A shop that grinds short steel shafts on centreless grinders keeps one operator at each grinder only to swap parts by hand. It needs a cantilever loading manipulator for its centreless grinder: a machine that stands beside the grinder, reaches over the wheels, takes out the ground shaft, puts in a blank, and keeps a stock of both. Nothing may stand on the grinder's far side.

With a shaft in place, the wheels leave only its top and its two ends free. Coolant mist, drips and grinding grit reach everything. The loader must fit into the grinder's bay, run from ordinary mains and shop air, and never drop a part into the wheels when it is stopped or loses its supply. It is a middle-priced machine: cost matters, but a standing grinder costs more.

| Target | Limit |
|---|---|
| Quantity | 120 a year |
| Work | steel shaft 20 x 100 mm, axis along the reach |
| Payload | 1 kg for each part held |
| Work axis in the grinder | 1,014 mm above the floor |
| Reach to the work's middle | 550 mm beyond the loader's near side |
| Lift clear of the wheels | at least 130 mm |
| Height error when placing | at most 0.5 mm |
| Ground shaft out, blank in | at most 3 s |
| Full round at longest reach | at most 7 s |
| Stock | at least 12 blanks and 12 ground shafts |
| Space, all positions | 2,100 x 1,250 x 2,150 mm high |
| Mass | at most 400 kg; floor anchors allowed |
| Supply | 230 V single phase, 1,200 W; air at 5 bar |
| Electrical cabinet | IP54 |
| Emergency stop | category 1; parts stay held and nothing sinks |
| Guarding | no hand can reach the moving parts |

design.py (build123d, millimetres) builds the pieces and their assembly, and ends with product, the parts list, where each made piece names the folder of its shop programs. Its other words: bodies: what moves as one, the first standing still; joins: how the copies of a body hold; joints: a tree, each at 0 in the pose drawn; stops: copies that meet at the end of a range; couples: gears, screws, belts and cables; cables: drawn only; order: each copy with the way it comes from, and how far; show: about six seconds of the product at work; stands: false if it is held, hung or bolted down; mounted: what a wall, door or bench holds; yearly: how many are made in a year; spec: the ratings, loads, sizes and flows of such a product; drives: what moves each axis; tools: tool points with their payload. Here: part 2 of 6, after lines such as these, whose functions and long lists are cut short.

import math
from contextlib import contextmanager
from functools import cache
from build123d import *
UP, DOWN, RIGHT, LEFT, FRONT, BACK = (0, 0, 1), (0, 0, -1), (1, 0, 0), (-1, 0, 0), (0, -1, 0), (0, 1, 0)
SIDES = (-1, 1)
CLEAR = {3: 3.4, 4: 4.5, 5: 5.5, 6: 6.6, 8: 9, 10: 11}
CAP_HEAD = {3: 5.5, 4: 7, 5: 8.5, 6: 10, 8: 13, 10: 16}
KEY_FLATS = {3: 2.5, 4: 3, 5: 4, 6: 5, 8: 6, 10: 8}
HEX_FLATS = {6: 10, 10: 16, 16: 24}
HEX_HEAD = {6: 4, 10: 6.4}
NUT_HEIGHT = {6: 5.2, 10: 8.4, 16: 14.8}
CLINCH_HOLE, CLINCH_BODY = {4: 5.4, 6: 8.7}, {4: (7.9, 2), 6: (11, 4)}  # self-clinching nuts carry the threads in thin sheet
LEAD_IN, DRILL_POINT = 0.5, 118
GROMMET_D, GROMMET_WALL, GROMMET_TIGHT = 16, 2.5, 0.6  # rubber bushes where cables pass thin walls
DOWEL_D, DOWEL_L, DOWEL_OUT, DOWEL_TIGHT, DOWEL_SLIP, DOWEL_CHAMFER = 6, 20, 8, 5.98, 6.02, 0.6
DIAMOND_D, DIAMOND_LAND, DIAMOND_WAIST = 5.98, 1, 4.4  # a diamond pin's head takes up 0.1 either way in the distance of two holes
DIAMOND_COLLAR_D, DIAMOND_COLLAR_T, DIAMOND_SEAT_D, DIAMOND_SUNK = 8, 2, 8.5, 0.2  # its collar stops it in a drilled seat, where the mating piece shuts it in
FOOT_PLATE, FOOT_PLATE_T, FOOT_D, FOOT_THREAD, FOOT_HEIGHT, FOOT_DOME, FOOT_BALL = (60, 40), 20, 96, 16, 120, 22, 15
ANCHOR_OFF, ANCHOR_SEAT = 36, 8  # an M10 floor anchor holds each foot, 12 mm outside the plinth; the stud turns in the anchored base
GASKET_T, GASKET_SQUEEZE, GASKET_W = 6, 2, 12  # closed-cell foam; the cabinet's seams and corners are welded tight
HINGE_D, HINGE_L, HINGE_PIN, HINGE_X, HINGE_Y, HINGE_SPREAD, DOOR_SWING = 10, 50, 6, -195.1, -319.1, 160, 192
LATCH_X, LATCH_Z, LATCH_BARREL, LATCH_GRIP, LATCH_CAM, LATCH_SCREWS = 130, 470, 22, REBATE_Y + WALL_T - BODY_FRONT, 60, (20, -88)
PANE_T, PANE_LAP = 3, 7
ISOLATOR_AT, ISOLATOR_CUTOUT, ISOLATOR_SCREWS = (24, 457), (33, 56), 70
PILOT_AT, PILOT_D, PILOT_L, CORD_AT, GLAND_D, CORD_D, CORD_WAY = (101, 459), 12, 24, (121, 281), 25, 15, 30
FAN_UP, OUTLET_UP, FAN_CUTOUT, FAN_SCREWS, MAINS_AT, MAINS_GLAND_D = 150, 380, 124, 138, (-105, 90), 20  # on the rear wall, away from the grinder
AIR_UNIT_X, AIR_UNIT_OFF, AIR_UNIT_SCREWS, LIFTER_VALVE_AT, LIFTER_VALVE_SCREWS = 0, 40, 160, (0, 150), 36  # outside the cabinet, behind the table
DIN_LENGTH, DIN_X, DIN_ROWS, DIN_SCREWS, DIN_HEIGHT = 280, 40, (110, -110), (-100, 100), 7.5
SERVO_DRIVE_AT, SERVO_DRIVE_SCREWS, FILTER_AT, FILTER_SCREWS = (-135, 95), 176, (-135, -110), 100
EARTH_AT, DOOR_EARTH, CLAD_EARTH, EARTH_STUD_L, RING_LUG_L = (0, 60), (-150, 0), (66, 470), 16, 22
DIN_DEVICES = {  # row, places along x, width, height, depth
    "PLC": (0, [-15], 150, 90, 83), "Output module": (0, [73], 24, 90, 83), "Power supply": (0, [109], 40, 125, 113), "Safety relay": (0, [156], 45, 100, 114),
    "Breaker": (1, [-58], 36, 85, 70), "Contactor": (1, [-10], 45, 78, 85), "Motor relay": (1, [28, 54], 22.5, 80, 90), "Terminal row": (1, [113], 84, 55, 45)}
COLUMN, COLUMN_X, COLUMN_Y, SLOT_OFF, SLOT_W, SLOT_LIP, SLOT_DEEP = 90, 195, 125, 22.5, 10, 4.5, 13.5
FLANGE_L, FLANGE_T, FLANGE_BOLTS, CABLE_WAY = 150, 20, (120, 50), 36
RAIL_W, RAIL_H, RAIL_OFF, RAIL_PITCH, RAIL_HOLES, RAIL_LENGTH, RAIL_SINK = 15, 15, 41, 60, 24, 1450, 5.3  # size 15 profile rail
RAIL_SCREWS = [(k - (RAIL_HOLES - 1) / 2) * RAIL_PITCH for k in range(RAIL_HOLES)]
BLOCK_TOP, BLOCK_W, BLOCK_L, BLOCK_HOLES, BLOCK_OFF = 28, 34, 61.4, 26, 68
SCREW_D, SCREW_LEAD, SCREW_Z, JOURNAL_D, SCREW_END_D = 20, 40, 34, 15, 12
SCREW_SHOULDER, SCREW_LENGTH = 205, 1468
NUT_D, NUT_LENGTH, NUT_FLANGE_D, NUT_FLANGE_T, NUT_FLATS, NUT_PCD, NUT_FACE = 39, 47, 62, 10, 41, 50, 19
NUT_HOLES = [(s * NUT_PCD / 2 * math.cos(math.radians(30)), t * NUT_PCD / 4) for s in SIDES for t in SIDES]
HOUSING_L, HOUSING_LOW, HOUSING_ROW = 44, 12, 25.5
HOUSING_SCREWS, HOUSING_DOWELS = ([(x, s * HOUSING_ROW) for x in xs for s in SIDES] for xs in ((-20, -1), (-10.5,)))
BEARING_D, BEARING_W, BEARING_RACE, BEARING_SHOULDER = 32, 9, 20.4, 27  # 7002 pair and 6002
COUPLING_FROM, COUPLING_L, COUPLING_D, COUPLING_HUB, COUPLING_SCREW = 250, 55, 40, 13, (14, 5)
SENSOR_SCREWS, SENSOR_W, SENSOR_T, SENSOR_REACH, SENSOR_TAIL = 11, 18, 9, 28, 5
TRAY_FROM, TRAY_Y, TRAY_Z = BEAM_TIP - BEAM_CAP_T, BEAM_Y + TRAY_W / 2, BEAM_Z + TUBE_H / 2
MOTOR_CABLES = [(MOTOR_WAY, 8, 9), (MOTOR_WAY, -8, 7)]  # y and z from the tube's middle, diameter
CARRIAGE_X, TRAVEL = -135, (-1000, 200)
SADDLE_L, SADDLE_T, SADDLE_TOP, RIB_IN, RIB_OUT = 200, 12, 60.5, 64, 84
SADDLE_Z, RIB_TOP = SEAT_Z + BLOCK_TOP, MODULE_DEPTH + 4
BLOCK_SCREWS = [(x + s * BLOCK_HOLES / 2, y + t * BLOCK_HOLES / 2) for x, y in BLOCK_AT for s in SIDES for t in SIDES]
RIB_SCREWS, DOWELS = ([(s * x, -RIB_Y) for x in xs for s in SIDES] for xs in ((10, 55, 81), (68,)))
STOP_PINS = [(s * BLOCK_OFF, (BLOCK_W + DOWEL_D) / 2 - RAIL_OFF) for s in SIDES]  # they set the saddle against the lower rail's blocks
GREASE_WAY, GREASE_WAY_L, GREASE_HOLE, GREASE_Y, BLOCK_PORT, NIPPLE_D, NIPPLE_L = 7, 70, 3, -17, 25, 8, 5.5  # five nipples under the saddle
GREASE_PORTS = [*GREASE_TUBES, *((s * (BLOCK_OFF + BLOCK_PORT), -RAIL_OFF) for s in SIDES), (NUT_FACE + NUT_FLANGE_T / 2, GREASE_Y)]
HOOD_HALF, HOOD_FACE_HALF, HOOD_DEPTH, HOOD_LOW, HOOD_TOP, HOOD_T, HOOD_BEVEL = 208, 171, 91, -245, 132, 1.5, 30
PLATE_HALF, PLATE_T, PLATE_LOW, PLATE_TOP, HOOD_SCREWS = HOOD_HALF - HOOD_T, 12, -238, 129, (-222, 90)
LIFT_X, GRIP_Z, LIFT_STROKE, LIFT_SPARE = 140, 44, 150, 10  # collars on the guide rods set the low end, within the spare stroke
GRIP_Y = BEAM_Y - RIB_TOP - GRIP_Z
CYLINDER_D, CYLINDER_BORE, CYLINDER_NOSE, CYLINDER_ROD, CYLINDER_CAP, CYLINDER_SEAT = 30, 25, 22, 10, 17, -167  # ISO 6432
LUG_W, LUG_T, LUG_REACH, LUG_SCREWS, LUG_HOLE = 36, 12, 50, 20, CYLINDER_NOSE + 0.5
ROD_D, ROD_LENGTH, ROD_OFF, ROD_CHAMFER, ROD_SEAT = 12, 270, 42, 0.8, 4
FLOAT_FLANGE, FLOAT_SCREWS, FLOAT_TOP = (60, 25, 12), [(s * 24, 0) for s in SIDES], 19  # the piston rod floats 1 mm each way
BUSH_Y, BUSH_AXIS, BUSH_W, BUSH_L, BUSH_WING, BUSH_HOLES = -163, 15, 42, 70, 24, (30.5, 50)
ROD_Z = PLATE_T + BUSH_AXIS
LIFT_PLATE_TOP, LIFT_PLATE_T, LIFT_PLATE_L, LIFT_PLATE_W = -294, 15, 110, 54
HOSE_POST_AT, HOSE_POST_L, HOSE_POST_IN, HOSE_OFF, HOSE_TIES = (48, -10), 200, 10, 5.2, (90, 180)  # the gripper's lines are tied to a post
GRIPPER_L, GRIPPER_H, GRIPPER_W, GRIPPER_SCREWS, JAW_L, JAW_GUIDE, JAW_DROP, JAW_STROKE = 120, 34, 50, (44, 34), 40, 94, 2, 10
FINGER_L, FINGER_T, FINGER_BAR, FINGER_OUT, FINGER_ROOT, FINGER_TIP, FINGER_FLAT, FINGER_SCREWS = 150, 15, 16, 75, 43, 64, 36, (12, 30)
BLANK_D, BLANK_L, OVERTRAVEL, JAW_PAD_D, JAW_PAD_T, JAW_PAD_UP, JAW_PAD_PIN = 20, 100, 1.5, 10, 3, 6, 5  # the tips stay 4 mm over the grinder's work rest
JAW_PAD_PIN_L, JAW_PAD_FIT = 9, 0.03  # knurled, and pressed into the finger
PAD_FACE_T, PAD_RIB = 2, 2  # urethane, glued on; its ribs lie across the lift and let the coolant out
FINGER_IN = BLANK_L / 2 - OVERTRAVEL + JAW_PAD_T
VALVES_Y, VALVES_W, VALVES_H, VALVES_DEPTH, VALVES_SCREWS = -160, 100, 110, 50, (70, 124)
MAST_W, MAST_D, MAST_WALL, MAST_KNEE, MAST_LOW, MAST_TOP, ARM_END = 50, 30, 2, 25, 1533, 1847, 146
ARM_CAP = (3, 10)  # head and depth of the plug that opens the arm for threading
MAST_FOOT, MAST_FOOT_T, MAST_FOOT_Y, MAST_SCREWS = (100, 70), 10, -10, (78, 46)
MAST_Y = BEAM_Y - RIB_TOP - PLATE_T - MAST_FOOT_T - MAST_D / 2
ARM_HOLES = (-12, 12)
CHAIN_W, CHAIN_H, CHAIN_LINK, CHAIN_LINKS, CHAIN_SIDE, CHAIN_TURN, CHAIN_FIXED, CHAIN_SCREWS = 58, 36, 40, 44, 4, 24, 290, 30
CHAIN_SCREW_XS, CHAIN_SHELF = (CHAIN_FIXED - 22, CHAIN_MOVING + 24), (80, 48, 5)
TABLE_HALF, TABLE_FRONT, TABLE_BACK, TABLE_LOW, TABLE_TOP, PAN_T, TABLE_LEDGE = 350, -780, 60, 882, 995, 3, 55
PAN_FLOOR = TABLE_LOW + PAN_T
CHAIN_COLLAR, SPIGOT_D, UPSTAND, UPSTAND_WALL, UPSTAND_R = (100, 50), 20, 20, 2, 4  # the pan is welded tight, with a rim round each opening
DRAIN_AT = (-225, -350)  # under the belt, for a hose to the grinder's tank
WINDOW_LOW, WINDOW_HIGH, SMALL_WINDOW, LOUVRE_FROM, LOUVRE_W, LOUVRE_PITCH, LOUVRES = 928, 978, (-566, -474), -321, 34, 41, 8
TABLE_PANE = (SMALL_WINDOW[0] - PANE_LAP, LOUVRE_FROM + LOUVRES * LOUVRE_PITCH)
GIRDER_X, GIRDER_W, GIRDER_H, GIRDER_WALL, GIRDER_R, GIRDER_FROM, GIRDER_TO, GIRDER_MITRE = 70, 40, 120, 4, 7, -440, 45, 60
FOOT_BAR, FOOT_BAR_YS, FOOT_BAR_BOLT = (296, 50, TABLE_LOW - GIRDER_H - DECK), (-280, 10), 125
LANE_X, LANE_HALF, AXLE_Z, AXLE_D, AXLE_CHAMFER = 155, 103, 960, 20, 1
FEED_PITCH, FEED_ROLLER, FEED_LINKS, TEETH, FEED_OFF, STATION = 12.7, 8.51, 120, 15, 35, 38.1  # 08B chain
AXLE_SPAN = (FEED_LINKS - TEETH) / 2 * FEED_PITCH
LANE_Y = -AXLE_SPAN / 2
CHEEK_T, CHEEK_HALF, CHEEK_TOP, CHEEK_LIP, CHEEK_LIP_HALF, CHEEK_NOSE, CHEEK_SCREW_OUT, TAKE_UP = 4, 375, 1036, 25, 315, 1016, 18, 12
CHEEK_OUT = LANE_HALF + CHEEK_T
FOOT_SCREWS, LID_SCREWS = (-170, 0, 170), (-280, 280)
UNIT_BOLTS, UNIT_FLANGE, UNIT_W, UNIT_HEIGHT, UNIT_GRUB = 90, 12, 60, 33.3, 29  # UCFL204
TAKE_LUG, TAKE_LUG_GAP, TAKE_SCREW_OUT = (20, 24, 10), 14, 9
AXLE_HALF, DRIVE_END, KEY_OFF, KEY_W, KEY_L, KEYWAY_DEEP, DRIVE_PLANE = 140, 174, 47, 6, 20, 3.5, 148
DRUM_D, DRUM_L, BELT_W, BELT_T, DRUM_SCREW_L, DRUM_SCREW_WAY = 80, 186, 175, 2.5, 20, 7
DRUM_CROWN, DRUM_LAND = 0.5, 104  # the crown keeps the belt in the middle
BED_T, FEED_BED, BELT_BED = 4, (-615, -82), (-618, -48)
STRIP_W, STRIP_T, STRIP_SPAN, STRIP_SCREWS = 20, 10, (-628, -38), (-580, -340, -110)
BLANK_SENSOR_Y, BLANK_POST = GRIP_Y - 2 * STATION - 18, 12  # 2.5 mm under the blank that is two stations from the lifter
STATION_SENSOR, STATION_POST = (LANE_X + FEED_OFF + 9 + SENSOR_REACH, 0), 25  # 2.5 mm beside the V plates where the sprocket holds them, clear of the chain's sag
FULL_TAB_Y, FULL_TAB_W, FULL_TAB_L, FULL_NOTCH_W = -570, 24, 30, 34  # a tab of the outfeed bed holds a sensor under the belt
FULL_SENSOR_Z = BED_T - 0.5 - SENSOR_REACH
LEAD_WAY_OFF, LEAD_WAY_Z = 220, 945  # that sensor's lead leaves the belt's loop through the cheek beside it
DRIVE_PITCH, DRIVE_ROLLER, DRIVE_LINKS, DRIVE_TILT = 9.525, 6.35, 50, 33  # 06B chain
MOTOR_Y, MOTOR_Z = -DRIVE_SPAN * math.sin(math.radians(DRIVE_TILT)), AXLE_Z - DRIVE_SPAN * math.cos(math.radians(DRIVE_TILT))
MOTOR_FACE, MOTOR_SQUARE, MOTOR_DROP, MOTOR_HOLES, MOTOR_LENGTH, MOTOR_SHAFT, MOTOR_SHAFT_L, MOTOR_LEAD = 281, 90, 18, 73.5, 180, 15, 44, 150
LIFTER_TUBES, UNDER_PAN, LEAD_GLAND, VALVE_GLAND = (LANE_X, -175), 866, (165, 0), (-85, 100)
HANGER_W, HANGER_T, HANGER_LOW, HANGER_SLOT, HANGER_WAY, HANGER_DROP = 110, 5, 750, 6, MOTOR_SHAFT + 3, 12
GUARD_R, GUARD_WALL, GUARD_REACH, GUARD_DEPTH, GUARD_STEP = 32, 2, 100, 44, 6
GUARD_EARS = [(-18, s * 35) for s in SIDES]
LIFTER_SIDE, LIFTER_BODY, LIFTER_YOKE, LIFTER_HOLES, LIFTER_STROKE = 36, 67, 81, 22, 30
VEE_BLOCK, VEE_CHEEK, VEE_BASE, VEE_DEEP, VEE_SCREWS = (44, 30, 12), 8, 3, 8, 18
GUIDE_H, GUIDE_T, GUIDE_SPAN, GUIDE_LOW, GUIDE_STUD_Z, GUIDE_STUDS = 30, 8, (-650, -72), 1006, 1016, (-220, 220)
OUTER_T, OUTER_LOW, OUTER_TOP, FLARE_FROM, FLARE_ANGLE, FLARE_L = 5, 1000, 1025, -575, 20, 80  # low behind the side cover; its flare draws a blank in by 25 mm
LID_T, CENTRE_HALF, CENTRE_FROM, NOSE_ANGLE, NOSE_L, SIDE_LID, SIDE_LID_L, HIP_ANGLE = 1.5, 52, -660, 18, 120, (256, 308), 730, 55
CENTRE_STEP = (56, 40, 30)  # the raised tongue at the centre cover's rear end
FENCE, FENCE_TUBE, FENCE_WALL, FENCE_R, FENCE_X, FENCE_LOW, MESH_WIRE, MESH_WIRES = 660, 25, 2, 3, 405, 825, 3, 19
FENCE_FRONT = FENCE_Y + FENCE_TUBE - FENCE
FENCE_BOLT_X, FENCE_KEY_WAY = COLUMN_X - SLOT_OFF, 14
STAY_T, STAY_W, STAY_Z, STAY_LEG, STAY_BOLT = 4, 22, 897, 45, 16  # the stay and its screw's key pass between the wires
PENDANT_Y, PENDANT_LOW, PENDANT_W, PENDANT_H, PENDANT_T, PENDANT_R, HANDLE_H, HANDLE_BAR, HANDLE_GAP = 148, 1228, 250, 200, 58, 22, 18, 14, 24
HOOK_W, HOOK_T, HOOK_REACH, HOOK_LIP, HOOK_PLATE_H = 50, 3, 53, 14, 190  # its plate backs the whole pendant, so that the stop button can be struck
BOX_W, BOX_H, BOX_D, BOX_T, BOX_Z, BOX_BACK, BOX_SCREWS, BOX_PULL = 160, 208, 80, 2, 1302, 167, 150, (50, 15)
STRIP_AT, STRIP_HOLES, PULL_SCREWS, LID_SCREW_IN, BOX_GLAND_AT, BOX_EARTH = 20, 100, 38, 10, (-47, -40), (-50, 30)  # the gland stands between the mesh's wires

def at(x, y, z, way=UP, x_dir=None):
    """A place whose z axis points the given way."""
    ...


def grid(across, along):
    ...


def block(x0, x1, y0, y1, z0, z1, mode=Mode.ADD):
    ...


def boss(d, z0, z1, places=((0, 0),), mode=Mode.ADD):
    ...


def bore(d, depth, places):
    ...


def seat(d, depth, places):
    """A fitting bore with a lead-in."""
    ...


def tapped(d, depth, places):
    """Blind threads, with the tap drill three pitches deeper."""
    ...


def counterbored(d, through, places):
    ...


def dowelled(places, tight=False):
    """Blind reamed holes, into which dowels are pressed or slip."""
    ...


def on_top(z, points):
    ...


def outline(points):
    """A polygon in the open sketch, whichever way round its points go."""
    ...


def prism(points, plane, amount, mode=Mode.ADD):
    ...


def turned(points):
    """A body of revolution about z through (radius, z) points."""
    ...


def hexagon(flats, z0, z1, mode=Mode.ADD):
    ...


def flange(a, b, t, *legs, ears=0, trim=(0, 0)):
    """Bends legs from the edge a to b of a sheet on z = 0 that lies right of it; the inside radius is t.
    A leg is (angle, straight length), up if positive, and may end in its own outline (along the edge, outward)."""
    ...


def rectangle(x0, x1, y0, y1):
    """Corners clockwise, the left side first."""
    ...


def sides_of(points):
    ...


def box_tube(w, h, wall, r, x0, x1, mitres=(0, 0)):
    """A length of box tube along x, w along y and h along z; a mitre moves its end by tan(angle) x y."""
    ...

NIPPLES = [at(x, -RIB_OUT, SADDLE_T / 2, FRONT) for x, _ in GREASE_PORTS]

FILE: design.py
def make_saddle():
    rib = RIB_TOP - SADDLE_Z
    with BuildPart() as saddle:
        with BuildSketch() as face:
            outline(rectangle(-SADDLE_L / 2, SADDLE_L / 2, -RIB_OUT, SADDLE_TOP))
            fillet(face.vertices(), 2)
        extrude(amount=rib)
        block(-SADDLE_L, SADDLE_L, -RIB_IN, RIB_OUT, SADDLE_T, rib, Mode.SUBTRACT)  # the rib reaches round the cover's lower lip
        counterbored(4, SADDLE_T, on_top(SADDLE_T, BLOCK_SCREWS))
        counterbored(5, SADDLE_T, on_top(SADDLE_T, HOUSING_SCREWS))
        tapped(6, 14, on_top(rib, RIB_SCREWS))
        bore(DOWEL_TIGHT, rib, on_top(rib, DOWELS + STOP_PINS + HOUSING_DOWELS))
        bore(NIPPLE_D, NIPPLE_L + 2, NIPPLES)  # M8 x 1
        bore(GREASE_WAY, GREASE_WAY_L, NIPPLES)
        bore(GREASE_HOLE, SADDLE_T / 2, [at(x, y, 0, DOWN) for x, y in GREASE_PORTS])
    return saddle.part


def make_nut_housing():
    with BuildPart() as housing:
        block(NUT_FACE - HOUSING_L, NUT_FACE, -NUT_FLANGE_D / 2, NUT_FLANGE_D / 2, HOUSING_LOW, SADDLE_Z)
        seat(NUT_D, HOUSING_L, [at(NUT_FACE, 0, SCREW_Z, RIGHT)])
        tapped(5, 12, [at(NUT_FACE, y, SCREW_Z + z, RIGHT) for y, z in NUT_HOLES])
        tapped(5, 12, on_top(SADDLE_Z, HOUSING_SCREWS))
        dowelled(on_top(SADDLE_Z, HOUSING_DOWELS))
    return housing.part


BUSH_AT = [(s * LIFT_X + t * ROD_OFF, BUSH_Y) for s in SIDES for t in SIDES]
BUSH_SCREWS = [(x + u, y + v) for x, y in BUSH_AT for u, v in grid(*BUSH_HOLES)]
LUG_HOLES = [(s * LIFT_X + t * LUG_SCREWS / 2, CYLINDER_SEAT - LUG_T / 2) for s in SIDES for t in SIDES]


def make_carriage_plate():
    with BuildPart() as plate:
        with BuildSketch() as face:
            outline(rectangle(-PLATE_HALF, PLATE_HALF, PLATE_LOW, PLATE_TOP))
            fillet(face.vertices(), 8)
        extrude(amount=PLATE_T)
        counterbored(6, PLATE_T, on_top(PLATE_T, RIB_SCREWS))
        counterbored(6, PLATE_T, [at(x, y, 0, DOWN) for x, y in LUG_HOLES])
        bore(DOWEL_SLIP, PLATE_T, on_top(PLATE_T, DOWELS))
        bore(4, PLATE_T, on_top(PLATE_T, BUSH_SCREWS + [(x, VALVES_Y + y) for x, y in grid(*VALVES_SCREWS)]))
        bore(6, PLATE_T, on_top(PLATE_T, [(x, MAST_FOOT_Y + y) for x, y in grid(*MAST_SCREWS)]))
        tapped(4, 10, [at(s * PLATE_HALF, y, PLATE_T / 2, (s, 0, 0)) for s in SIDES for y in HOOD_SCREWS])
    return plate.part


def make_cylinder_lug():
    back = GRIP_Z - PLATE_T
    with BuildPart() as lug:
        with BuildSketch() as face:
            outline(rectangle(-LUG_W / 2, LUG_W / 2, back - LUG_REACH, back))
            fillet(face.vertices().group_by(Axis.Y)[0], 8)
            Circle(LUG_HOLE / 2, mode=Mode.SUBTRACT)  # for the ISO 6432 nose, M22 x 1.5
        extrude(amount=-LUG_T)
        tapped(6, 13, [at(s * LUG_SCREWS / 2, back, -LUG_T / 2, BACK) for s in SIDES])
    return lug.part


def make_guide_rod():
    with BuildPart() as rod:
        boss(ROD_D, 0, ROD_LENGTH)
        chamfer(rod.edges().filter_by(GeomType.CIRCLE), ROD_CHAMFER)
        tapped(6, 14, [at(0, 0, 0, DOWN)])
    return rod.part


ROD_AT = [(s * ROD_OFF, GRIP_Z - ROD_Z) for s in SIDES]


def make_lift_plate():
    with BuildPart() as plate:
        with BuildSketch():
            RectangleRounded(LIFT_PLATE_L, LIFT_PLATE_W, 6)
        extrude(amount=-LIFT_PLATE_T)
        seat(ROD_D, ROD_SEAT, on_top(0, ROD_AT))  # H7, bored in one set-up
        counterbored(6, LIFT_PLATE_T, [at(x, y, -LIFT_PLATE_T, DOWN) for x, y in ROD_AT])
        bore(CLEAR[5], LIFT_PLATE_T, on_top(0, grid(*GRIPPER_SCREWS)))
        bore(5, LIFT_PLATE_T, on_top(0, FLOAT_SCREWS))
        bore(6, LIFT_PLATE_T, on_top(0, [(s * HOSE_POST_AT[0], HOSE_POST_AT[1]) for s in SIDES]))
    return plate.part


def make_finger():
    with BuildPart() as finger:
        with BuildSketch(Plane.XZ) as side:
            outline([(3, 0), (FINGER_OUT, 0), (FINGER_OUT, -2 * FINGER_BAR), (FINGER_TIP, -FINGER_L), (FINGER_IN, -FINGER_L), (FINGER_IN, FINGER_FLAT - FINGER_L),
                     (FINGER_ROOT, -FINGER_BAR), (3, -FINGER_BAR)])
            fillet(side.vertices().sort_by_distance((FINGER_ROOT, -FINGER_BAR, 0))[0], 5)
        extrude(amount=FINGER_T / 2, both=True)
        bore(CLEAR[5], FINGER_BAR, on_top(0, [(x, 0) for x in FINGER_SCREWS]))
        bore(JAW_PAD_PIN, FINGER_OUT - FINGER_IN, [at(FINGER_IN, 0, JAW_PAD_UP - FINGER_L, LEFT)])
    return finger.part


def make_jaw_pad():
    pin, head, top = (JAW_PAD_PIN + JAW_PAD_FIT) / 2, JAW_PAD_D / 2, JAW_PAD_T - PAD_FACE_T
    with BuildPart() as pad:
        turned([(0, top), (head, top), (head, 0), (pin, 0), (pin, -JAW_PAD_PIN_L), (0, -JAW_PAD_PIN_L)])
        chamfer(pad.edges().filter_by(GeomType.CIRCLE).sort_by(Axis.Z)[0], LEAD_IN)
    return pad.part


def make_pad_face():
    with BuildPart() as face:
        boss(JAW_PAD_D, 0, PAD_FACE_T)
        with Locations((0, 0, PAD_FACE_T)):
            with GridLocations(1, PAD_RIB, 1, 4):
                Box(2 * JAW_PAD_D, 0.8, 1.2, mode=Mode.SUBTRACT)
    return face.part


def make_carriage_cover():
    bend, tilt = 2 * HOOD_T, math.radians(HOOD_BEVEL)
    half, top = HOOD_FACE_HALF - 1, HOOD_TOP - bend
    slant = (HOOD_HALF - half - bend) / math.cos(tilt)
    side = HOOD_DEPTH - bend - slant * math.sin(tilt)
    deep, notch = HOOD_DEPTH - bend - PLATE_T - 0.5, HOOD_DEPTH - bend - PLATE_T - MAST_FOOT_T - MAST_D - 2
    face = rectangle(-half, half, HOOD_LOW, top)
    left, upper, right, _ = sides_of(face)
    roof = [(0, 0), (half - HOOD_HALF, slant * math.sin(tilt)), (half - HOOD_HALF, deep), (half - MAST_W / 2 - 2, deep), (half - MAST_W / 2 - 2, notch)]
    with BuildPart() as cover:
        prism(face, Plane.XY, HOOD_T)
        for edge in (left, right):
            flange(*edge, HOOD_T, (-HOOD_BEVEL, slant), (HOOD_BEVEL - 90, side))
        flange(*upper, HOOD_T, (-90, deep, roof + [(2 * half - x, y) for x, y in roof[::-1]]))
        bore(CLEAR[4], HOOD_T, [at(s * HOOD_HALF, y, PLATE_T / 2 + HOOD_T - HOOD_DEPTH, (s, 0, 0)) for s in SIDES for y in HOOD_SCREWS])
    return cover.part


def make_upright_foot():
    with BuildPart() as foot:
        with BuildSketch():
            RectangleRounded(*MAST_FOOT, 5)
        extrude(amount=MAST_FOOT_T)
        bore(CLEAR[6], MAST_FOOT_T, on_top(MAST_FOOT_T, grid(*MAST_SCREWS)))
    return foot.part


MAST_MITRE, MAST_R = 22.5, 4
UPRIGHT_L, KNEE_L, ARM_L = MAST_TOP - MAST_KNEE - MAST_LOW, MAST_KNEE * math.sqrt(2), ARM_END - MAST_Y - MAST_KNEE


def make_upright():
    with BuildPart() as tube:
        box_tube(MAST_D, MAST_W, MAST_WALL, MAST_R, 0, UPRIGHT_L, (0, -MAST_MITRE))
    return tube.part


def make_upright_knee():
    with BuildPart() as tube:
        box_tube(MAST_D, MAST_W, MAST_WALL, MAST_R, 0, KNEE_L, (MAST_MITRE, -MAST_MITRE))
    return tube.part


def make_upright_arm():
    with BuildPart() as tube:
        box_tube(MAST_D, MAST_W, MAST_WALL, MAST_R, 0, ARM_L, (MAST_MITRE, 0))
        bore(GROMMET_D, MAST_WALL, on_top(MAST_W / 2, [(TRAY_Y - MAST_Y - MAST_KNEE + y, 0) for y in ARM_HOLES]))
    return tube.part


def make_chain_shelf():
    length, width, thick = CHAIN_SHELF
    with BuildPart() as shelf:
        with BuildSketch():
            RectangleRounded(length, width, 4)
        extrude(amount=-thick)
        bore(5, thick, on_top(0, [(CHAIN_SCREW_XS[1] - CARRIAGE_X + MAST_W / 2, s * CHAIN_SCREWS / 2) for s in SIDES]))
    return shelf.part


# Table

CHEEK_SCREW_XS = [s * LANE_X + t * (CHEEK_OUT + CHEEK_SCREW_OUT) for s in SIDES for t in SIDES]
STAY_Y = FENCE_FRONT + FENCE_TUBE
CHAIN_WAYS = [(s * (MOTOR_FACE + HANGER_T + GUARD_DEPTH / 2 + GUARD_STEP), MOTOR_Y / 2) for s in SIDES]


def make_table_pan():
    bend, high = 2 * PAN_T, TABLE_TOP - TABLE_LOW
    floor = rectangle(bend - TABLE_HALF, TABLE_HALF - bend, TABLE_FRONT + bend, TABLE_BACK - bend)
    windows = [SMALL_WINDOW, *((LOUVRE_FROM + k * LOUVRE_PITCH, LOUVRE_FROM + k * LOUVRE_PITCH + LOUVRE_W) for k in range(LOUVRES))]
    with BuildPart() as pan:
        with BuildSketch():
            outline(floor)
            with Locations(*CHAIN_WAYS):  # the drive chains pass here
                RectangleRounded(*(size - 2 * UPSTAND_WALL for size in CHAIN_COLLAR[::-1]), UPSTAND_R - UPSTAND_WALL, mode=Mode.SUBTRACT)
        extrude(amount=PAN_T)
        for edge in sides_of(floor)[:3]:
            flange(*edge, PAN_T, (90, high - bend), ears=PAN_T - 0.3)
        flange(*sides_of(floor)[3], PAN_T, (90, high - 2 * bend), (90, TABLE_LEDGE - bend), ears=PAN_T - 0.3)
        with BuildSketch(Plane.YZ.offset(TABLE_HALF)):
            for y0, y1 in windows:
                with Locations(((y0 + y1) / 2, (WINDOW_LOW + WINDOW_HIGH) / 2 - TABLE_LOW)):
                    RectangleRounded(y1 - y0, WINDOW_HIGH - WINDOW_LOW, 2)
        extrude(amount=-PAN_T, mode=Mode.SUBTRACT)
        bore(CLEAR[4], PAN_T, on_top(PAN_T, [(x, LANE_Y + y) for x in CHEEK_SCREW_XS for y in FOOT_SCREWS]))
        bore(CLEAR[5], PAN_T, on_top(PAN_T, [(LANE_X + x, GRIP_Y + y) for x, y in grid(LIFTER_HOLES, LIFTER_HOLES)]))
        bore(GROMMET_D, PAN_T, on_top(PAN_T, [LIFTER_TUBES, DRAIN_AT]))
        bore(3, PAN_T, on_top(PAN_T, [(STATION_SENSOR[0], STATION_SENSOR[1] + s * SENSOR_SCREWS / 2) for s in SIDES]))
        bore(CLINCH_HOLE[6], PAN_T, [at(TABLE_HALF, STAY_Y + STAY_BOLT, STAY_Z - TABLE_LOW, RIGHT)])
    return pan.part


def make_chain_collar():
    with BuildPart() as collar:
        box_tube(*CHAIN_COLLAR, UPSTAND_WALL, UPSTAND_R, 0, UPSTAND)
    return collar.part


def make_pan_spigot():
    """One stands round the leads, one hangs under the drain."""
    with BuildPart() as pipe:
        boss(SPIGOT_D, 0, UPSTAND)
        bore(SPIGOT_D - 2 * UPSTAND_WALL, UPSTAND, [Pos(0, 0, UPSTAND)])
    return pipe.part


def make_table_pane():
    with BuildPart() as pane:
        with BuildSketch():
            RectangleRounded(TABLE_PANE[1] - TABLE_PANE[0], WINDOW_HIGH - WINDOW_LOW + 2 * PANE_LAP, 3)
        extrude(amount=PANE_T)
    return pane.part


def make_girder():
    with BuildPart() as girder:
        box_tube(GIRDER_H, GIRDER_W, GIRDER_WALL, GIRDER_R, GIRDER_FROM, GIRDER_TO, (-GIRDER_MITRE, 0))
    return girder.part


def make_foot_bar():
    with BuildPart() as bar:
        Box(*FOOT_BAR, align=(Align.CENTER, Align.CENTER, Align.MIN))
        bore(12, FOOT_BAR[2], on_top(FOOT_BAR[2], [(s * FOOT_BAR_BOLT, 0) for s in SIDES]))  # 2 mm of play to set the lanes
    return bar.part


GUARD_TURN = 90 - DRIVE_TILT


def make_motor_hanger():
    with BuildPart() as plate:
        with BuildSketch() as face:
            outline(rectangle(-HANGER_W / 2, HANGER_W / 2, HANGER_LOW - MOTOR_Z, TABLE_LOW - MOTOR_Z))
            fillet(face.vertices().group_by(Axis.Y)[0], 8)
            with Locations((0, (HANGER_SLOT / 2 - HANGER_DROP) / 2)):  # the motor drops a little and comes out to the front, with the table in place
                SlotCenterToCenter(HANGER_SLOT / 2 + HANGER_DROP, HANGER_WAY, rotation=90, mode=Mode.SUBTRACT)
            with Locations((-HANGER_W / 2, -HANGER_DROP)):
                Rectangle(HANGER_W, HANGER_WAY, mode=Mode.SUBTRACT)
            with Locations(*[(x, y - MOTOR_DROP) for x, y in grid(MOTOR_HOLES, MOTOR_HOLES)]):  # the slots tension the chain
                SlotCenterToCenter(HANGER_SLOT, CLEAR[6], rotation=90, mode=Mode.SUBTRACT)
        extrude(amount=HANGER_T)
        bore(4, HANGER_T, [Rot(0, 0, GUARD_TURN) * Pos(x, y, HANGER_T) for x, y in GUARD_EARS])
    return plate.part


def make_chain_guard():
    with BuildPart() as guard:
        with BuildSketch(Plane.XY):
            Circle(GUARD_R)
            Rectangle(GUARD_REACH, 2 * GUARD_R, align=(Align.MIN, Align.CENTER))
        extrude(amount=GUARD_DEPTH)
        with BuildSketch(Plane.XY):
            with Locations(*GUARD_EARS):
                Circle(9)
        extrude(amount=4)
        with BuildSketch(Plane.XY):
            Circle(GUARD_R - GUARD_WALL)
            Rectangle(GUARD_REACH, 2 * (GUARD_R - GUARD_WALL), align=(Align.MIN, Align.CENTER))
        extrude(amount=GUARD_DEPTH - GUARD_WALL, mode=Mode.SUBTRACT)
        block(15, GUARD_REACH, -GUARD_R, GUARD_R, 0, GUARD_STEP, Mode.SUBTRACT)
        bore(CLEAR[4], 4, on_top(4, GUARD_EARS))
    return guard.part


def make_conveyor_cheek():
    bend = 2 * CHEEK_T
    low, high, nose = (z - AXLE_Z for z in (PAN_FLOOR + bend, CHEEK_TOP - bend, CHEEK_NOSE))
    web = [(-CHEEK_HALF, low), (-CHEEK_HALF, nose), (-CHEEK_LIP_HALF, high), (CHEEK_LIP_HALF, high), (CHEEK_HALF, nose), (CHEEK_HALF, low)]
    with BuildPart() as cheek:
        with BuildSketch():
            outline(web)
            for s in SIDES:
                with Locations((s * (AXLE_SPAN + TAKE_UP) / 2, 0)):
                    SlotCenterToCenter(TAKE_UP, AXLE_D + 4, mode=Mode.SUBTRACT)
                    with Locations(*[(0, t * UNIT_BOLTS / 2) for t in SIDES]):
                        SlotCenterToCenter(TAKE_UP, CLEAR[10], mode=Mode.SUBTRACT)
        extrude(amount=CHEEK_T)
        for edge in (sides_of(web)[2], sides_of(web)[5]):
            flange(*edge, CHEEK_T, (90, CHEEK_LIP - CHEEK_T))
        bore(CLEAR[6], CHEEK_T, on_top(CHEEK_T, [(x, GUIDE_STUD_Z - AXLE_Z) for x in GUIDE_STUDS]))
        bore(GROMMET_D, CHEEK_T, on_top(CHEEK_T, [(s * LEAD_WAY_OFF, LEAD_WAY_Z - AXLE_Z) for s in SIDES]))
        bore(4, CHEEK_T, [at(x, CHEEK_TOP - AXLE_Z, CHEEK_T + CHEEK_SCREW_OUT, BACK) for x in LID_SCREWS])
        bore(4, CHEEK_T, [at(x, PAN_FLOOR - AXLE_Z, CHEEK_T + CHEEK_SCREW_OUT, FRONT) for x in FOOT_SCREWS])
    return cheek.part


def make_infeed_bed():
    with BuildPart() as bed:
        prism(rectangle(-LANE_HALF, LANE_HALF, *FEED_BED), Plane.XY, BED_T)
        bore(4, BED_T, on_top(BED_T, [(s * FEED_OFF, y) for s in SIDES for y in STRIP_SCREWS]))
        bore(3, BED_T, on_top(BED_T, [(s * SENSOR_SCREWS / 2, BLANK_SENSOR_Y) for s in SIDES]))
        bore(GROMMET_D, BED_T, on_top(BED_T, [(0, LIFTER_TUBES[1])]))
    return bed.part


def make_outfeed_bed():
    with BuildPart() as bed:
        prism(rectangle(-LANE_HALF, LANE_HALF, *BELT_BED), Plane.XY, BED_T)
        block(-FULL_NOTCH_W / 2, FULL_NOTCH_W / 2, BELT_BED[0], FULL_TAB_Y, 0, BED_T, Mode.SUBTRACT)
        flange((FULL_TAB_W / 2, FULL_TAB_Y), (-FULL_TAB_W / 2, FULL_TAB_Y), BED_T, (-90, FULL_TAB_L))
        bore(3, BED_T, [at(s * SENSOR_SCREWS / 2, FULL_TAB_Y - 2 * BED_T, FULL_SENSOR_Z, FRONT) for s in SIDES])
    return bed.part


def make_take_up_lug():
    out, high, thick = TAKE_LUG
    with BuildPart() as lug:
        prism(rectangle(0, out, -high / 2, high / 2), Plane.XY, thick)
        bore(6, thick, on_top(thick, [(TAKE_SCREW_OUT, 0)]))
    return lug.part


def axle(end, keyways):
    boss(AXLE_D, -AXLE_HALF, end)  # ground to h6
    chamfer(edges().filter_by(GeomType.CIRCLE), AXLE_CHAMFER)
    with BuildSketch(Plane.YZ.offset(AXLE_D / 2)) as slots:
        with Locations(*[(0, z) for z in keyways]):
            SlotOverall(KEY_L, KEY_W, rotation=90)  # DIN 6885
    extrude(slots.sketch, amount=-KEYWAY_DEEP, mode=Mode.SUBTRACT)


DRIVE_KEY = DRIVE_PLANE + KEY_OFF - FEED_OFF


def make_drive_shaft():
    with BuildPart() as shaft:
        axle(DRIVE_END, (-KEY_OFF, KEY_OFF, DRIVE_KEY))
    return shaft.part


def make_idler_shaft():
    with BuildPart() as shaft:
        axle(AXLE_HALF, (-KEY_OFF, KEY_OFF))
    return shaft.part


def make_belt_drum():
    half, r = DRUM_L / 2, DRUM_D / 2
    with BuildPart() as drum:
        end = [(r, DRUM_LAND / 2), (r - DRUM_CROWN, half), (AXLE_D / 2, half)]
        turned(end + [(x, -z) for x, z in end[::-1]])
        screws = [at(r, 0, s * KEY_OFF, RIGHT) for s in SIDES]
        bore(6, r - 5, screws)
        bore(DRUM_SCREW_WAY, 14, screws)
    return drum.part


def make_wear_strip():
    with BuildPart() as strip:
        block(-STRIP_W / 2, STRIP_W / 2, *STRIP_SPAN, 0, STRIP_T)
        counterbored(4, STRIP_T, on_top(STRIP_T, [(0, y) for y in STRIP_SCREWS]))
    return strip.part


def make_vee_block():
    length, width, high = VEE_BLOCK
    with BuildPart() as vee:
        Box(*VEE_BLOCK, align=(Align.CENTER, Align.CENTER, Align.MIN))
        block(VEE_CHEEK - length / 2, length / 2 - VEE_CHEEK, -width, width, VEE_BASE, high, Mode.SUBTRACT)
        prism([(-VEE_DEEP, high), (0, high - VEE_DEEP), (VEE_DEEP, high)], Plane.YZ.offset(-length), 2 * length, Mode.SUBTRACT)
        bore(CLEAR[4], VEE_BASE, on_top(VEE_BASE, [(0, s * VEE_SCREWS / 2) for s in SIDES]))
    return vee.part


def make_side_guide():
    with BuildPart() as guide:
        block(0, GUIDE_T, *GUIDE_SPAN, 0, GUIDE_H)
        bore(6, GUIDE_T, [at(GUIDE_T, LANE_Y + y, GUIDE_STUD_Z - GUIDE_LOW, RIGHT) for y in GUIDE_STUDS])
    return guide.part


def make_outer_guide():
    bar = rectangle(FLARE_FROM, GUIDE_SPAN[1], OUTER_LOW - GUIDE_STUD_Z, OUTER_TOP - GUIDE_STUD_Z)
    with BuildPart() as guide:
        prism(bar, Plane.XY, OUTER_T)
        flange(*sides_of(bar)[0], OUTER_T, (FLARE_ANGLE, FLARE_L))
        bore(6, OUTER_T, on_top(OUTER_T, [(LANE_Y + y, 0) for y in GUIDE_STUDS]))
    return guide.part


def make_centre_cover():
    top, (wide, long, high) = rectangle(-CENTRE_HALF, CENTRE_HALF, CENTRE_FROM, TABLE_BACK), CENTRE_STEP
    with BuildPart() as cover:
        prism(top, Plane.XY, LID_T)
        block(-wide / 2 - 2, wide / 2 + 2, 0, TABLE_BACK, 0, LID_T, Mode.SUBTRACT)
        flange((-wide / 2, 0), (wide / 2, 0), LID_T, (90, high - 3 * LID_T), (-90, long))
        flange(*sides_of(top)[3], LID_T, (-NOSE_ANGLE, NOSE_L))
        bore(CLEAR[4], LID_T, on_top(LID_T, [(x, LANE_Y + y) for x in CHEEK_SCREW_XS[1:3] for y in LID_SCREWS]))
    return cover.part

def make_side_cover():
    inner, outer = SIDE_LID
    drop, wide, hip = CHEEK_TOP - TABLE_TOP - LID_T - 0.5, outer - inner, math.radians(HIP_ANGLE)
    slope, slant, spread = (drop + 1) * math.sqrt(2), drop / math.sin(hip), drop / math.tan(hip)
    top = rectangle(inner, outer, -SIDE_LID_L / 2, SIDE_LID_L / 2)
    gable = [(0, 0), (wide, 0), (wide + drop, slant), (0, slant)]
    with BuildPart() as cover:
        prism(top, Plane.XY, LID_T)
        flange(*sides_of(top)[2], LID_T, (-45, slope, [(0, 0), (SIDE_LID_L, 0), (SIDE_LID_L + spread, slope), (-spread, slope)]))
        flange(*sides_of(top)[1], LID_T, (-HIP_ANGLE, slant, gable))
        flange(*sides_of(top)[3], LID_T, (-HIP_ANGLE, slant, [(wide - x, y) for x, y in gable]))
        bore(CLEAR[4], LID_T, on_top(LID_T, [(CHEEK_SCREW_XS[3], y) for y in LID_SCREWS]))
    return cover.part


# Guard and junction box

FENCE_HALF = (FENCE - FENCE_TUBE) / 2


def make_guard_bar():
    with BuildPart() as bar:
        box_tube(FENCE_TUBE, FENCE_TUBE, FENCE_WALL, FENCE_R, -FENCE_HALF, FENCE_HALF, (45, -45))
    return bar.part


GUARD_RAIL_HOLES = [s * FENCE_BOLT_X - (FENCE_X - FENCE / 2) for s in SIDES]


def guard_rail(side):
    """The screws' heads pass through the wall at this side, and clamp the other wall to the columns."""
    with BuildPart() as bar:
        add(make_guard_bar())
        mouths = [at(x, 0, side * FENCE_TUBE / 2, (0, 0, side)) for x in GUARD_RAIL_HOLES]
        bore(CLEAR[8], FENCE_TUBE, mouths)
        bore(FENCE_KEY_WAY, FENCE_WALL, mouths)
    return bar.part


def make_bottom_rail():
    return guard_rail(-1)


def make_top_rail():
    return guard_rail(1)


def make_guard_stay():
    arm = rectangle(0, FENCE_X + FENCE_TUBE - 5 - TABLE_HALF - 2 * STAY_T, -STAY_W / 2, STAY_W / 2)
    with BuildPart() as stay:
        prism(arm, Plane.XY, STAY_T)
        flange(*sides_of(arm)[0], STAY_T, (90, STAY_LEG - 2 * STAY_T))
        bore(CLEAR[6], STAY_T, [at(-2 * STAY_T, 0, STAY_BOLT, LEFT)])
    return stay.part


HANDLE_UNDER = PENDANT_LOW + PENDANT_H + HANDLE_H - HANDLE_BAR


def make_pendant_hook():
    neck = rectangle(-HOOK_W / 2, HOOK_W / 2, HOOK_PLATE_H, HANDLE_UNDER - PENDANT_LOW - 2 * HOOK_T)
    with BuildPart() as hook:
        with BuildSketch():
            RectangleRounded(PENDANT_W, HOOK_PLATE_H, PENDANT_R, align=(Align.CENTER, Align.MIN))
            outline(neck)
        extrude(amount=HOOK_T)
        flange(*sides_of(neck)[1], HOOK_T, (90, HOOK_REACH - 2 * HOOK_T), (-90, HOOK_LIP))
    return hook.part


BOX_BOLT_Z = BOX_BACK - (COLUMN_Y - SLOT_OFF)


def make_junction_box():
    bend = 2 * BOX_T
    back = rectangle(bend - BOX_W / 2, BOX_W / 2 - bend, bend - BOX_H / 2, BOX_H / 2 - bend)
    with BuildPart() as box:
        prism(back, Plane.XY, BOX_T)
        for edge, short in zip(sides_of(back), (0, BOX_T, 0, BOX_T)):  # top and bottom clear the lid's bends
            flange(*edge, BOX_T, (90, BOX_D - bend - short), ears=BOX_T - 0.3)
        bore(CLEAR[8], BOX_T, [at(-BOX_W / 2, s * BOX_SCREWS / 2, BOX_BOLT_Z, LEFT) for s in SIDES])
        bore(GROMMET_D, BOX_T, [at(-BOX_W / 2, 0, BOX_BACK - COLUMN_Y, LEFT)])
        bore(CLINCH_HOLE[4], BOX_T, [at(0, s * BOX_H / 2, BOX_D - LID_SCREW_IN, (0, s, 0)) for s in SIDES])
        bore(MAINS_GLAND_D + 0.5, BOX_T, on_top(BOX_T, [BOX_GLAND_AT]))
        bore(CLINCH_HOLE[4], BOX_T, on_top(BOX_T, [(STRIP_AT, s * STRIP_HOLES / 2) for s in SIDES]))
    return box.part


def make_junction_lid():
    face = rectangle(-BOX_W / 2, BOX_W / 2, LID_T - BOX_H / 2, BOX_H / 2 - LID_T)
    with BuildPart() as lid:
        prism(face, Plane.XY, LID_T)
        for edge in sides_of(face)[1::2]:
            flange(*edge, LID_T, (-90, 18))
        bore(CLEAR[4], LID_T, [at(0, s * (BOX_H / 2 + LID_T), -LID_SCREW_IN, (0, s, 0)) for s in SIDES])
        bore(CLEAR[4], LID_T, on_top(LID_T, [(BOX_PULL[0], BOX_PULL[1] + s * PULL_SCREWS / 2) for s in SIDES]))
    return lid.part


# Standard parts

def shank(d, length):
    tip = min(0.12 * d, 0.6)
    return [(0, -length), (d / 2 - tip, -length), (d / 2, tip - length), (d / 2, 0)]


@cache
def cap_screw(d, length):
    r = CAP_HEAD[d] / 2
    with BuildPart() as screw:
        turned(shank(d, length) + [(r, 0), (r, 0.9 * d), (0.9 * r, d), (0, d)])
        hexagon(KEY_FLATS[d], 0.45 * d, d, Mode.SUBTRACT)
    return screw.part


@cache
def button_screw(d, length):
    r, high = 0.95 * d, 0.55 * d
    with BuildPart() as screw:
        turned(shank(d, length) + [(r, 0), (r, 0.15 * high), (0.8 * r, 0.6 * high), (0.42 * r, high), (0, high)])
        hexagon(KEY_FLATS[d] - 1, 0.3 * high, high, Mode.SUBTRACT)
    return screw.part


@cache
def hex_bolt(d, length):
    with BuildPart() as bolt:
        turned(shank(d, length) + [(0, 0)])
        hexagon(HEX_FLATS[d], 0, HEX_HEAD[d])
    return bolt.part


@cache
def set_screw(d, length):
    with BuildPart() as screw:
        turned(shank(d, length) + [(0, 0)])
        hexagon(d / 2, -0.4 * min(length, 10), 0, Mode.SUBTRACT)
    return screw.part


@cache
def threaded_rod(d, length):
    with BuildPart() as rod:
        turned(shank(d, length) + [(0, 0)])
    return rod.part


@cache
def hex_nut(d, flats=None, high=None):
    high = high or NUT_HEIGHT[d]
    with BuildPart() as nut:
        hexagon(flats or HEX_FLATS[d], 0, high)
        boss(d, 0, high, mode=Mode.SUBTRACT)
    return nut.part


def clinch_nut(d):
    body, high = CLINCH_BODY[d]
    with BuildPart() as nut:
        boss(CLINCH_HOLE[d], -0.9, 0)
        boss(body, 0, high)
        boss(d, -0.9, high, mode=Mode.SUBTRACT)
    return nut.part


def standoff(high):
    with BuildPart() as post:
        boss(6.5, 0, high)
        chamfer(post.edges().filter_by(GeomType.CIRCLE), 0.44)
        with BuildSketch():
            RegularPolygon(2.75, 6, major_radius=False, rotation=30)
        extrude(amount=high, mode=Mode.INTERSECT)
        bore(3, 6, [Pos(0, 0, high)])
        turned([(0, 0), (1.175, 0), (1.175, -0.75), (1.5, -0.75), (1.5, -5.7), (1.2, -6), (0, -6)])
    return post.part


def ring(outer, inner, z0, z1):
    with BuildPart() as part:
        boss(outer, z0, z1)
        boss(inner, z0, z1, mode=Mode.SUBTRACT)
    return part.part


def make_dowel():
    with BuildPart() as pin:
        boss(DOWEL_D, 0, DOWEL_L)
        chamfer(pin.edges().filter_by(GeomType.CIRCLE), DOWEL_CHAMFER)
    return pin.part


def make_diamond_pin():
    """A round shank, a collar, and a head that bears on two lands along y and is relieved along x."""
    root = DOWEL_L - DOWEL_OUT
    crest = math.sqrt(DIAMOND_D ** 2 - DIAMOND_LAND ** 2) / 2
    flank = [(DIAMOND_LAND / 2, -DOWEL_D), (DIAMOND_LAND / 2, -crest), (DIAMOND_WAIST / 2, 0), (DIAMOND_LAND / 2, crest), (DIAMOND_LAND / 2, DOWEL_D)]
    with BuildPart() as pin:
        boss(DOWEL_D, 0, root)
        boss(DIAMOND_COLLAR_D, root - DIAMOND_COLLAR_T, root)
        boss(DIAMOND_D, root, DOWEL_L)
        rims = pin.edges().filter_by(GeomType.CIRCLE).sort_by(Axis.Z)
        chamfer([rims[0], rims[-1]], DOWEL_CHAMFER)
        for s in SIDES:
            prism([(s * x, y) for x, y in [*flank, (DOWEL_D, 0)]], Plane.XY.offset(root), DOWEL_OUT, Mode.SUBTRACT)
    return pin.part


def weld_stud(length):
    with BuildPart() as stud:
        turned([(0, 0), (3.75, 0), (3.75, 1), (3, 1), (3, length - 0.6), (2.4, length), (0, length)])
    return stud.part


def make_earth_lug():
    with BuildPart() as lug:
        boss(12, 0, 1)
        block(0, RING_LUG_L - 8, -3, 3, 0, 1)
        boss(6.4, 0, 1, mode=Mode.SUBTRACT)
        boss(5, 0, 10, [at(RING_LUG_L - 10, 0, 2.5, RIGHT)])
    return lug.part


def make_slot_nut():
    with BuildPart() as nut:
        prism([(-7.5, 0), (-7.5, -5), (-5, -7.5), (5, -7.5), (7.5, -5), (7.5, 0), (4.85, 0), (4.85, 1.8), (-4.85, 1.8), (-4.85, 0)], Plane.YZ.offset(-11), 22)
        boss(8, -8, 2, mode=Mode.SUBTRACT)
    return nut.part


def make_key():
    with BuildPart() as key:
        with BuildSketch(Plane.YZ):
            SlotOverall(KEY_L, KEY_W, rotation=90)
        extrude(amount=KEY_W)
    return key.part


FOOT_PIVOT = FOOT_DOME - 4


def make_foot():
    with BuildPart() as foot:
        with BuildSketch(Plane.XZ):
            with BuildLine():
                Polyline((14, FOOT_DOME), (0, FOOT_DOME), (0, 0), (FOOT_D / 2, 0), (FOOT_D / 2, 7))
                ThreePointArc((FOOT_D / 2, 7), (33, 17), (14, FOOT_DOME))
            make_face()
        revolve(axis=Axis.Z)
        with Locations((0, 0, FOOT_PIVOT)):
            Sphere(FOOT_BALL / 2, mode=Mode.SUBTRACT)
        boss(21, ANCHOR_SEAT, FOOT_DOME, [(0, ANCHOR_OFF)], Mode.SUBTRACT)
        boss(CLEAR[10], 0, ANCHOR_SEAT, [(0, ANCHOR_OFF)], Mode.SUBTRACT)
    return foot.part


def make_foot_stud():
    with BuildPart() as stud:
        with Locations((0, 0, FOOT_PIVOT)):
            Sphere(FOOT_BALL / 2)
        boss(12, FOOT_PIVOT, FOOT_DOME + 1)
        hexagon(HEX_FLATS[FOOT_THREAD], FOOT_DOME + 1, FOOT_DOME + 9)
        boss(FOOT_THREAD, FOOT_DOME + 9, FOOT_HEIGHT)
    return stud.part


def make_hinge_pin():
    with BuildPart() as half:
        turned([(0, -HINGE_L / 2), (3, -HINGE_L / 2), (HINGE_D / 2, 3 - HINGE_L / 2), (HINGE_D / 2, 0), (HINGE_PIN / 2, 0), (HINGE_PIN / 2, 18), (0, 18)])
    return half.part


def make_hinge_barrel():
    with BuildPart() as half:
        turned([(0, HINGE_L / 2), (3, HINGE_L / 2), (HINGE_D / 2, HINGE_L / 2 - 3), (HINGE_D / 2, 0), (HINGE_PIN / 2 + 0.05, 0), (HINGE_PIN / 2 + 0.05, 19), (0, 19)])
    return half.part


def make_latch_body():
    with BuildPart() as body:
        with BuildSketch():
            with Locations((0, sum(LATCH_SCREWS) / 2)):
                RectangleRounded(30, LATCH_SCREWS[0] - LATCH_SCREWS[1] + 12, 4)
        extrude(amount=4)
        boss(LATCH_BARREL, -20, 0)
        boss(12.1, -20, 4, mode=Mode.SUBTRACT)
        bore(CLEAR[4], 4, on_top(4, [(0, y) for y in LATCH_SCREWS]))
    return body.part


def make_latch_handle():
    with BuildPart() as handle:
        with BuildSketch(Plane.XY.offset(4.1)):
            with Locations((0, -33)):
                RectangleRounded(20, 90, 6)
        extrude(amount=7)
        boss(12, -LATCH_GRIP, 4.1)
        ramp = [(-10, 0), (-3, 0), (10, -GASKET_SQUEEZE - 0.5), (10, -5), (-10, -5)]  # the cam rides up behind the rebate and draws the door into its gasket
        prism([(y, z - LATCH_GRIP) for y, z in ramp], Plane.YZ.offset(10), LATCH_CAM - 10)
        block(-10, 10, -10, 10, -LATCH_GRIP - 5, -LATCH_GRIP)
    return handle.part


def bulkhead(thread, flats, nose_d, nose_l, hole):
    """A fitting through a wall: hexagon and nose outside, thread inside."""
    with BuildPart() as fitting:
        hexagon(flats, 0, 4)
        turned([(0, -12), (thread / 2, -12), (thread / 2, 1), (nose_d / 2, 1), (nose_d / 2, nose_l - 3), (nose_d / 2 - 2, nose_l), (0, nose_l)])
        boss(hole, -12, nose_l, mode=Mode.SUBTRACT)
    return fitting.part


def cable_bush(hole, length, blind=False):
    r, inside = (hole + GROMMET_TIGHT) / 2, hole / 2 - GROMMET_WALL
    with BuildPart() as bush:
        turned([(inside, 1.5), (hole / 2 + 2, 1.5), (hole / 2 + 2, 0), (r, 0), (r, 1 - length), (r - 1, -length), (inside, -length)])
        if blind:
            boss(hole - GROMMET_WALL, -1, 1.5)
    return bush.part


def make_split_grommet():
    with BuildPart() as grommet:
        add(cable_bush(CABLE_WAY, 10, blind=True))
        for _, z, d in MOTOR_CABLES:
            bore(d + 0.2, 5, [Pos(0, z, 1.5)])
    return grommet.part


def make_arm_cap():
    with BuildPart() as cap:
        for inset, z, high, mode in ((0, 0, ARM_CAP[0], Mode.ADD), (MAST_WALL - 0.1, -ARM_CAP[1], ARM_CAP[1], Mode.ADD), (2 * MAST_WALL, -ARM_CAP[1], ARM_CAP[1], Mode.SUBTRACT)):
            with BuildSketch(Plane.XY.offset(z)):
                RectangleRounded(MAST_W - 2 * inset, MAST_D - 2 * inset, max(MAST_R - inset, 0.5))
            extrude(amount=high, mode=mode)
    return cap.part


def make_grease_nipple():
    with BuildPart() as nipple:  # DIN 71412 A
        turned(shank(NIPPLE_D, NIPPLE_L) + [(3, 3), (2.45, 4.4), (2.45, 5.8), (3.25, 6.8), (3.25, 7.9), (1.6, 10.5), (0, 10.5)])
        hexagon(NIPPLE_D + 1, 0, 3)
        boss(2.5, -NIPPLE_L, 3, mode=Mode.SUBTRACT)
    return nipple.part


def make_pilot_lamp():
    with BuildPart() as lamp:
        turned(shank(PILOT_D, PILOT_L) + [(7, 0), (7, 1.3), (6.3, 2), (4, 2), (2.5, 3.5), (0, 3.5)])
    return lamp.part


def make_isolator():
    with BuildPart() as switch:
        with BuildSketch():
            RectangleRounded(41, 80, 3)
        extrude(amount=4)
        block(-16, 16, -27.5, 27.5, -55, 0)
        prism([(-22, 4), (22, 4), (22, 12), (0, 7), (-22, 7)], Plane.YZ.offset(-12), 24)
        bore(CLEAR[4], 4, on_top(4, [(0, s * ISOLATOR_SCREWS / 2) for s in SIDES]))
    return switch.part


def filter_grille(deep):
    with BuildPart() as grille:
        with BuildSketch():
            RectangleRounded(150, 150, 6)
        extrude(amount=6)
        block(-60, 60, -60, 60, -deep, 0)  # holds the mat
        with Locations((0, 0, 6)):
            with GridLocations(1, 12, 1, 9):
                Box(110, 6, 12, mode=Mode.SUBTRACT)
        boss(114, -deep, 0, mode=Mode.SUBTRACT)
        bore(CLEAR[4], 6, on_top(6, grid(FAN_SCREWS, FAN_SCREWS)))
    return grille.part


def make_filter_fan():
    with BuildPart() as fan:
        add(filter_grille(42))
        boss(44, -38, 0)
        with PolarLocations(0, 3):
            with Locations(Pos(0, 0, -22) * Rot(30, 0, 0)):
                Box(110, 24, 1.5)
    return fan.part


def tabbed_case(width, height, depth, span):
    """A closed unit on a back plate, with a screw above and one below."""
    with BuildPart() as case:
        block(-width / 2, width / 2, -height / 2, height / 2, 0, depth)
        chamfer(case.edges().group_by(Axis.Z)[-1], 2)
        block(-width / 2, width / 2, -span / 2 - 6, span / 2 + 6, 0, 3)
        bore(CLEAR[4], 3, on_top(3, [(0, s * span / 2) for s in SIDES]))
    return case.part


def make_servo_drive():
    with BuildPart() as drive:
        add(tabbed_case(55, 160, 150, SERVO_DRIVE_SCREWS))
        with Locations((-12, -30, 154), (14, 25, 154)):  # power and signal plugs
            Box(14, 70, 10)
        with Locations((28, 0, 50)):  # heat sink
            with GridLocations(1, 14, 1, 10):
                Box(20, 7, 80, mode=Mode.SUBTRACT)
    return drive.part


def make_din_rail():
    with BuildPart() as rail:  # 35 mm, EN 60715
        half = [(13.5, 0), (13.5, DIN_HEIGHT - 1), (17.5, DIN_HEIGHT - 1), (17.5, DIN_HEIGHT), (12.5, DIN_HEIGHT), (12.5, 1)]
        prism(half + [(-y, z) for y, z in half[::-1]], Plane.YZ.offset(-DIN_LENGTH / 2), DIN_LENGTH)
        bore(CLEAR[4], 1, on_top(1, [(x, 0) for x in DIN_SCREWS]))
    return rail.part


def din_device(name):
    width, height, depth = DIN_DEVICES[name][2:]
    with BuildPart() as device:
        block(-width / 2, width / 2, -height / 2, height / 2, 3, depth - 16)
        block(-width / 2, width / 2, 16 - height / 2, height / 2 - 16, depth - 16, depth)
        block(-width, width, -17.5, 17.5, DIN_HEIGHT - 1, DIN_HEIGHT, Mode.SUBTRACT)  # its clip grips the rail's lips
        block(-width, width, -16.8, 16.8, 0, DIN_HEIGHT, Mode.SUBTRACT)
        with Locations((0, 0, depth - 16)):  # screw terminals
            with GridLocations(9, height - 16, max(int(width // 10), 1), 2):
                Box(5, 6, 8, mode=Mode.SUBTRACT)
    return device.part


def make_air_unit():
    with BuildPart() as unit:
        block(-AIR_UNIT_SCREWS / 2 - 8, AIR_UNIT_SCREWS / 2 + 8, -12, 12, 0, 3)
        block(-44, 44, -20, 20, 3, AIR_UNIT_OFF + 21)
        boss(12, 0, 25, [at(44, 0, AIR_UNIT_OFF, RIGHT)])  # coupling for the shop's air
        with Locations(at(18, 0, AIR_UNIT_OFF, BACK)):
            boss(36, -95, 0)  # filter bowl
            boss(30, 0, 62)  # regulator
        with Locations(at(-24, 0, AIR_UNIT_OFF, BACK)):
            boss(26, 0, 55)  # dump valve's coil
        boss(38, AIR_UNIT_OFF + 21, AIR_UNIT_OFF + 37, [(18, 0)])  # gauge with pressure switch
        bore(CLEAR[4], 3, on_top(3, [(s * AIR_UNIT_SCREWS / 2, 0) for s in SIDES]))
    return unit.part


def rail_bar(length, play):
    w, n, h = RAIL_W / 2 + play, 5.5 + play, RAIL_H
    half = [(w, -play), (w, h * 0.45), (n, h * 0.58), (n, h * 0.68), (w, h * 0.8), (w, h * 0.95 + play), (w - h * 0.05, h + play)]
    with BuildPart() as bar:
        prism(half + [(-y, z) for y, z in half[::-1]], Plane.YZ.offset(-length / 2), length)
    return bar.part


def make_rail():
    with BuildPart() as rail:
        add(rail_bar(RAIL_LENGTH, 0))
        with Locations(*on_top(RAIL_H, [(x, 0) for x in RAIL_SCREWS])):
            CounterBoreHole(CLEAR[4] / 2, 3.75, RAIL_SINK)
    return rail.part


def make_rail_block():
    with BuildPart() as runner:
        block(-19.7, 19.7, -BLOCK_W / 2, BLOCK_W / 2, 4.3, BLOCK_TOP)
        block(-BLOCK_L / 2, BLOCK_L / 2, 0.5 - BLOCK_W / 2, BLOCK_W / 2 - 0.5, 4.3, BLOCK_TOP - 1.2)  # end caps with wipers
        add(rail_bar(BLOCK_L, 0.15), mode=Mode.SUBTRACT)
        ports = [(s * BLOCK_PORT, 0) for s in SIDES]  # grease ports, sealed against the saddle
        boss(2 * GREASE_HOLE, BLOCK_TOP - 2, BLOCK_TOP, ports)
        bore(GREASE_HOLE, 5, on_top(BLOCK_TOP, ports))
        bore(4, 5, on_top(BLOCK_TOP, grid(BLOCK_HOLES, BLOCK_HOLES)))
    return runner.part


def make_ball_screw():
    r, j, end, far = SCREW_D / 2, JOURNAL_D / 2, SCREW_END_D / 2, SCREW_LENGTH
    with BuildPart() as screw:
        turned([(0, -65), (end - 0.5, -65), (end, -64.5), (end, -40), (j, -40), (j, 0), (r - 0.5, 0), (r, 0.5), (r, far - 0.5), (r - 0.5, far), (j, far), (j, far + BEARING_W),
                (7.15, far + BEARING_W), (7.15, far + BEARING_W + 1.1), (j, far + BEARING_W + 1.1), (j, far + 12.5), (j - 0.5, far + 13), (0, far + 13)])
    return screw.part


def make_ball_nut():
    with BuildPart() as nut:
        boss(NUT_FLANGE_D, -NUT_FLANGE_T, 0)
        Box(NUT_FLANGE_D, NUT_FLATS, 3 * NUT_FLANGE_T, mode=Mode.INTERSECT)
        boss(NUT_D - 0.02, 0, NUT_LENGTH - NUT_FLANGE_T)
        port = [at(GREASE_Y, SCREW_Z - SADDLE_Z, -NUT_FLANGE_T / 2, FRONT)]  # grease port, sealed against the saddle
        boss(2 * GREASE_HOLE, -2, 0, port)
        bore(GREASE_HOLE, 5, port)
        bore(CLEAR[5], NUT_FLANGE_T, on_top(0, NUT_HOLES))
        boss(SCREW_D + 0.4, -NUT_FLANGE_T, NUT_LENGTH, mode=Mode.SUBTRACT)
    return nut.part


def make_circlip():
    with BuildPart() as clip:
        add(ring(19, 14.3, 0, 1))
        block(-1, 1, 0, 12, 0, 1, Mode.SUBTRACT)
    return clip.part


COUPLING_HUBS = (COUPLING_HUB / 2, COUPLING_L - COUPLING_HUB / 2)
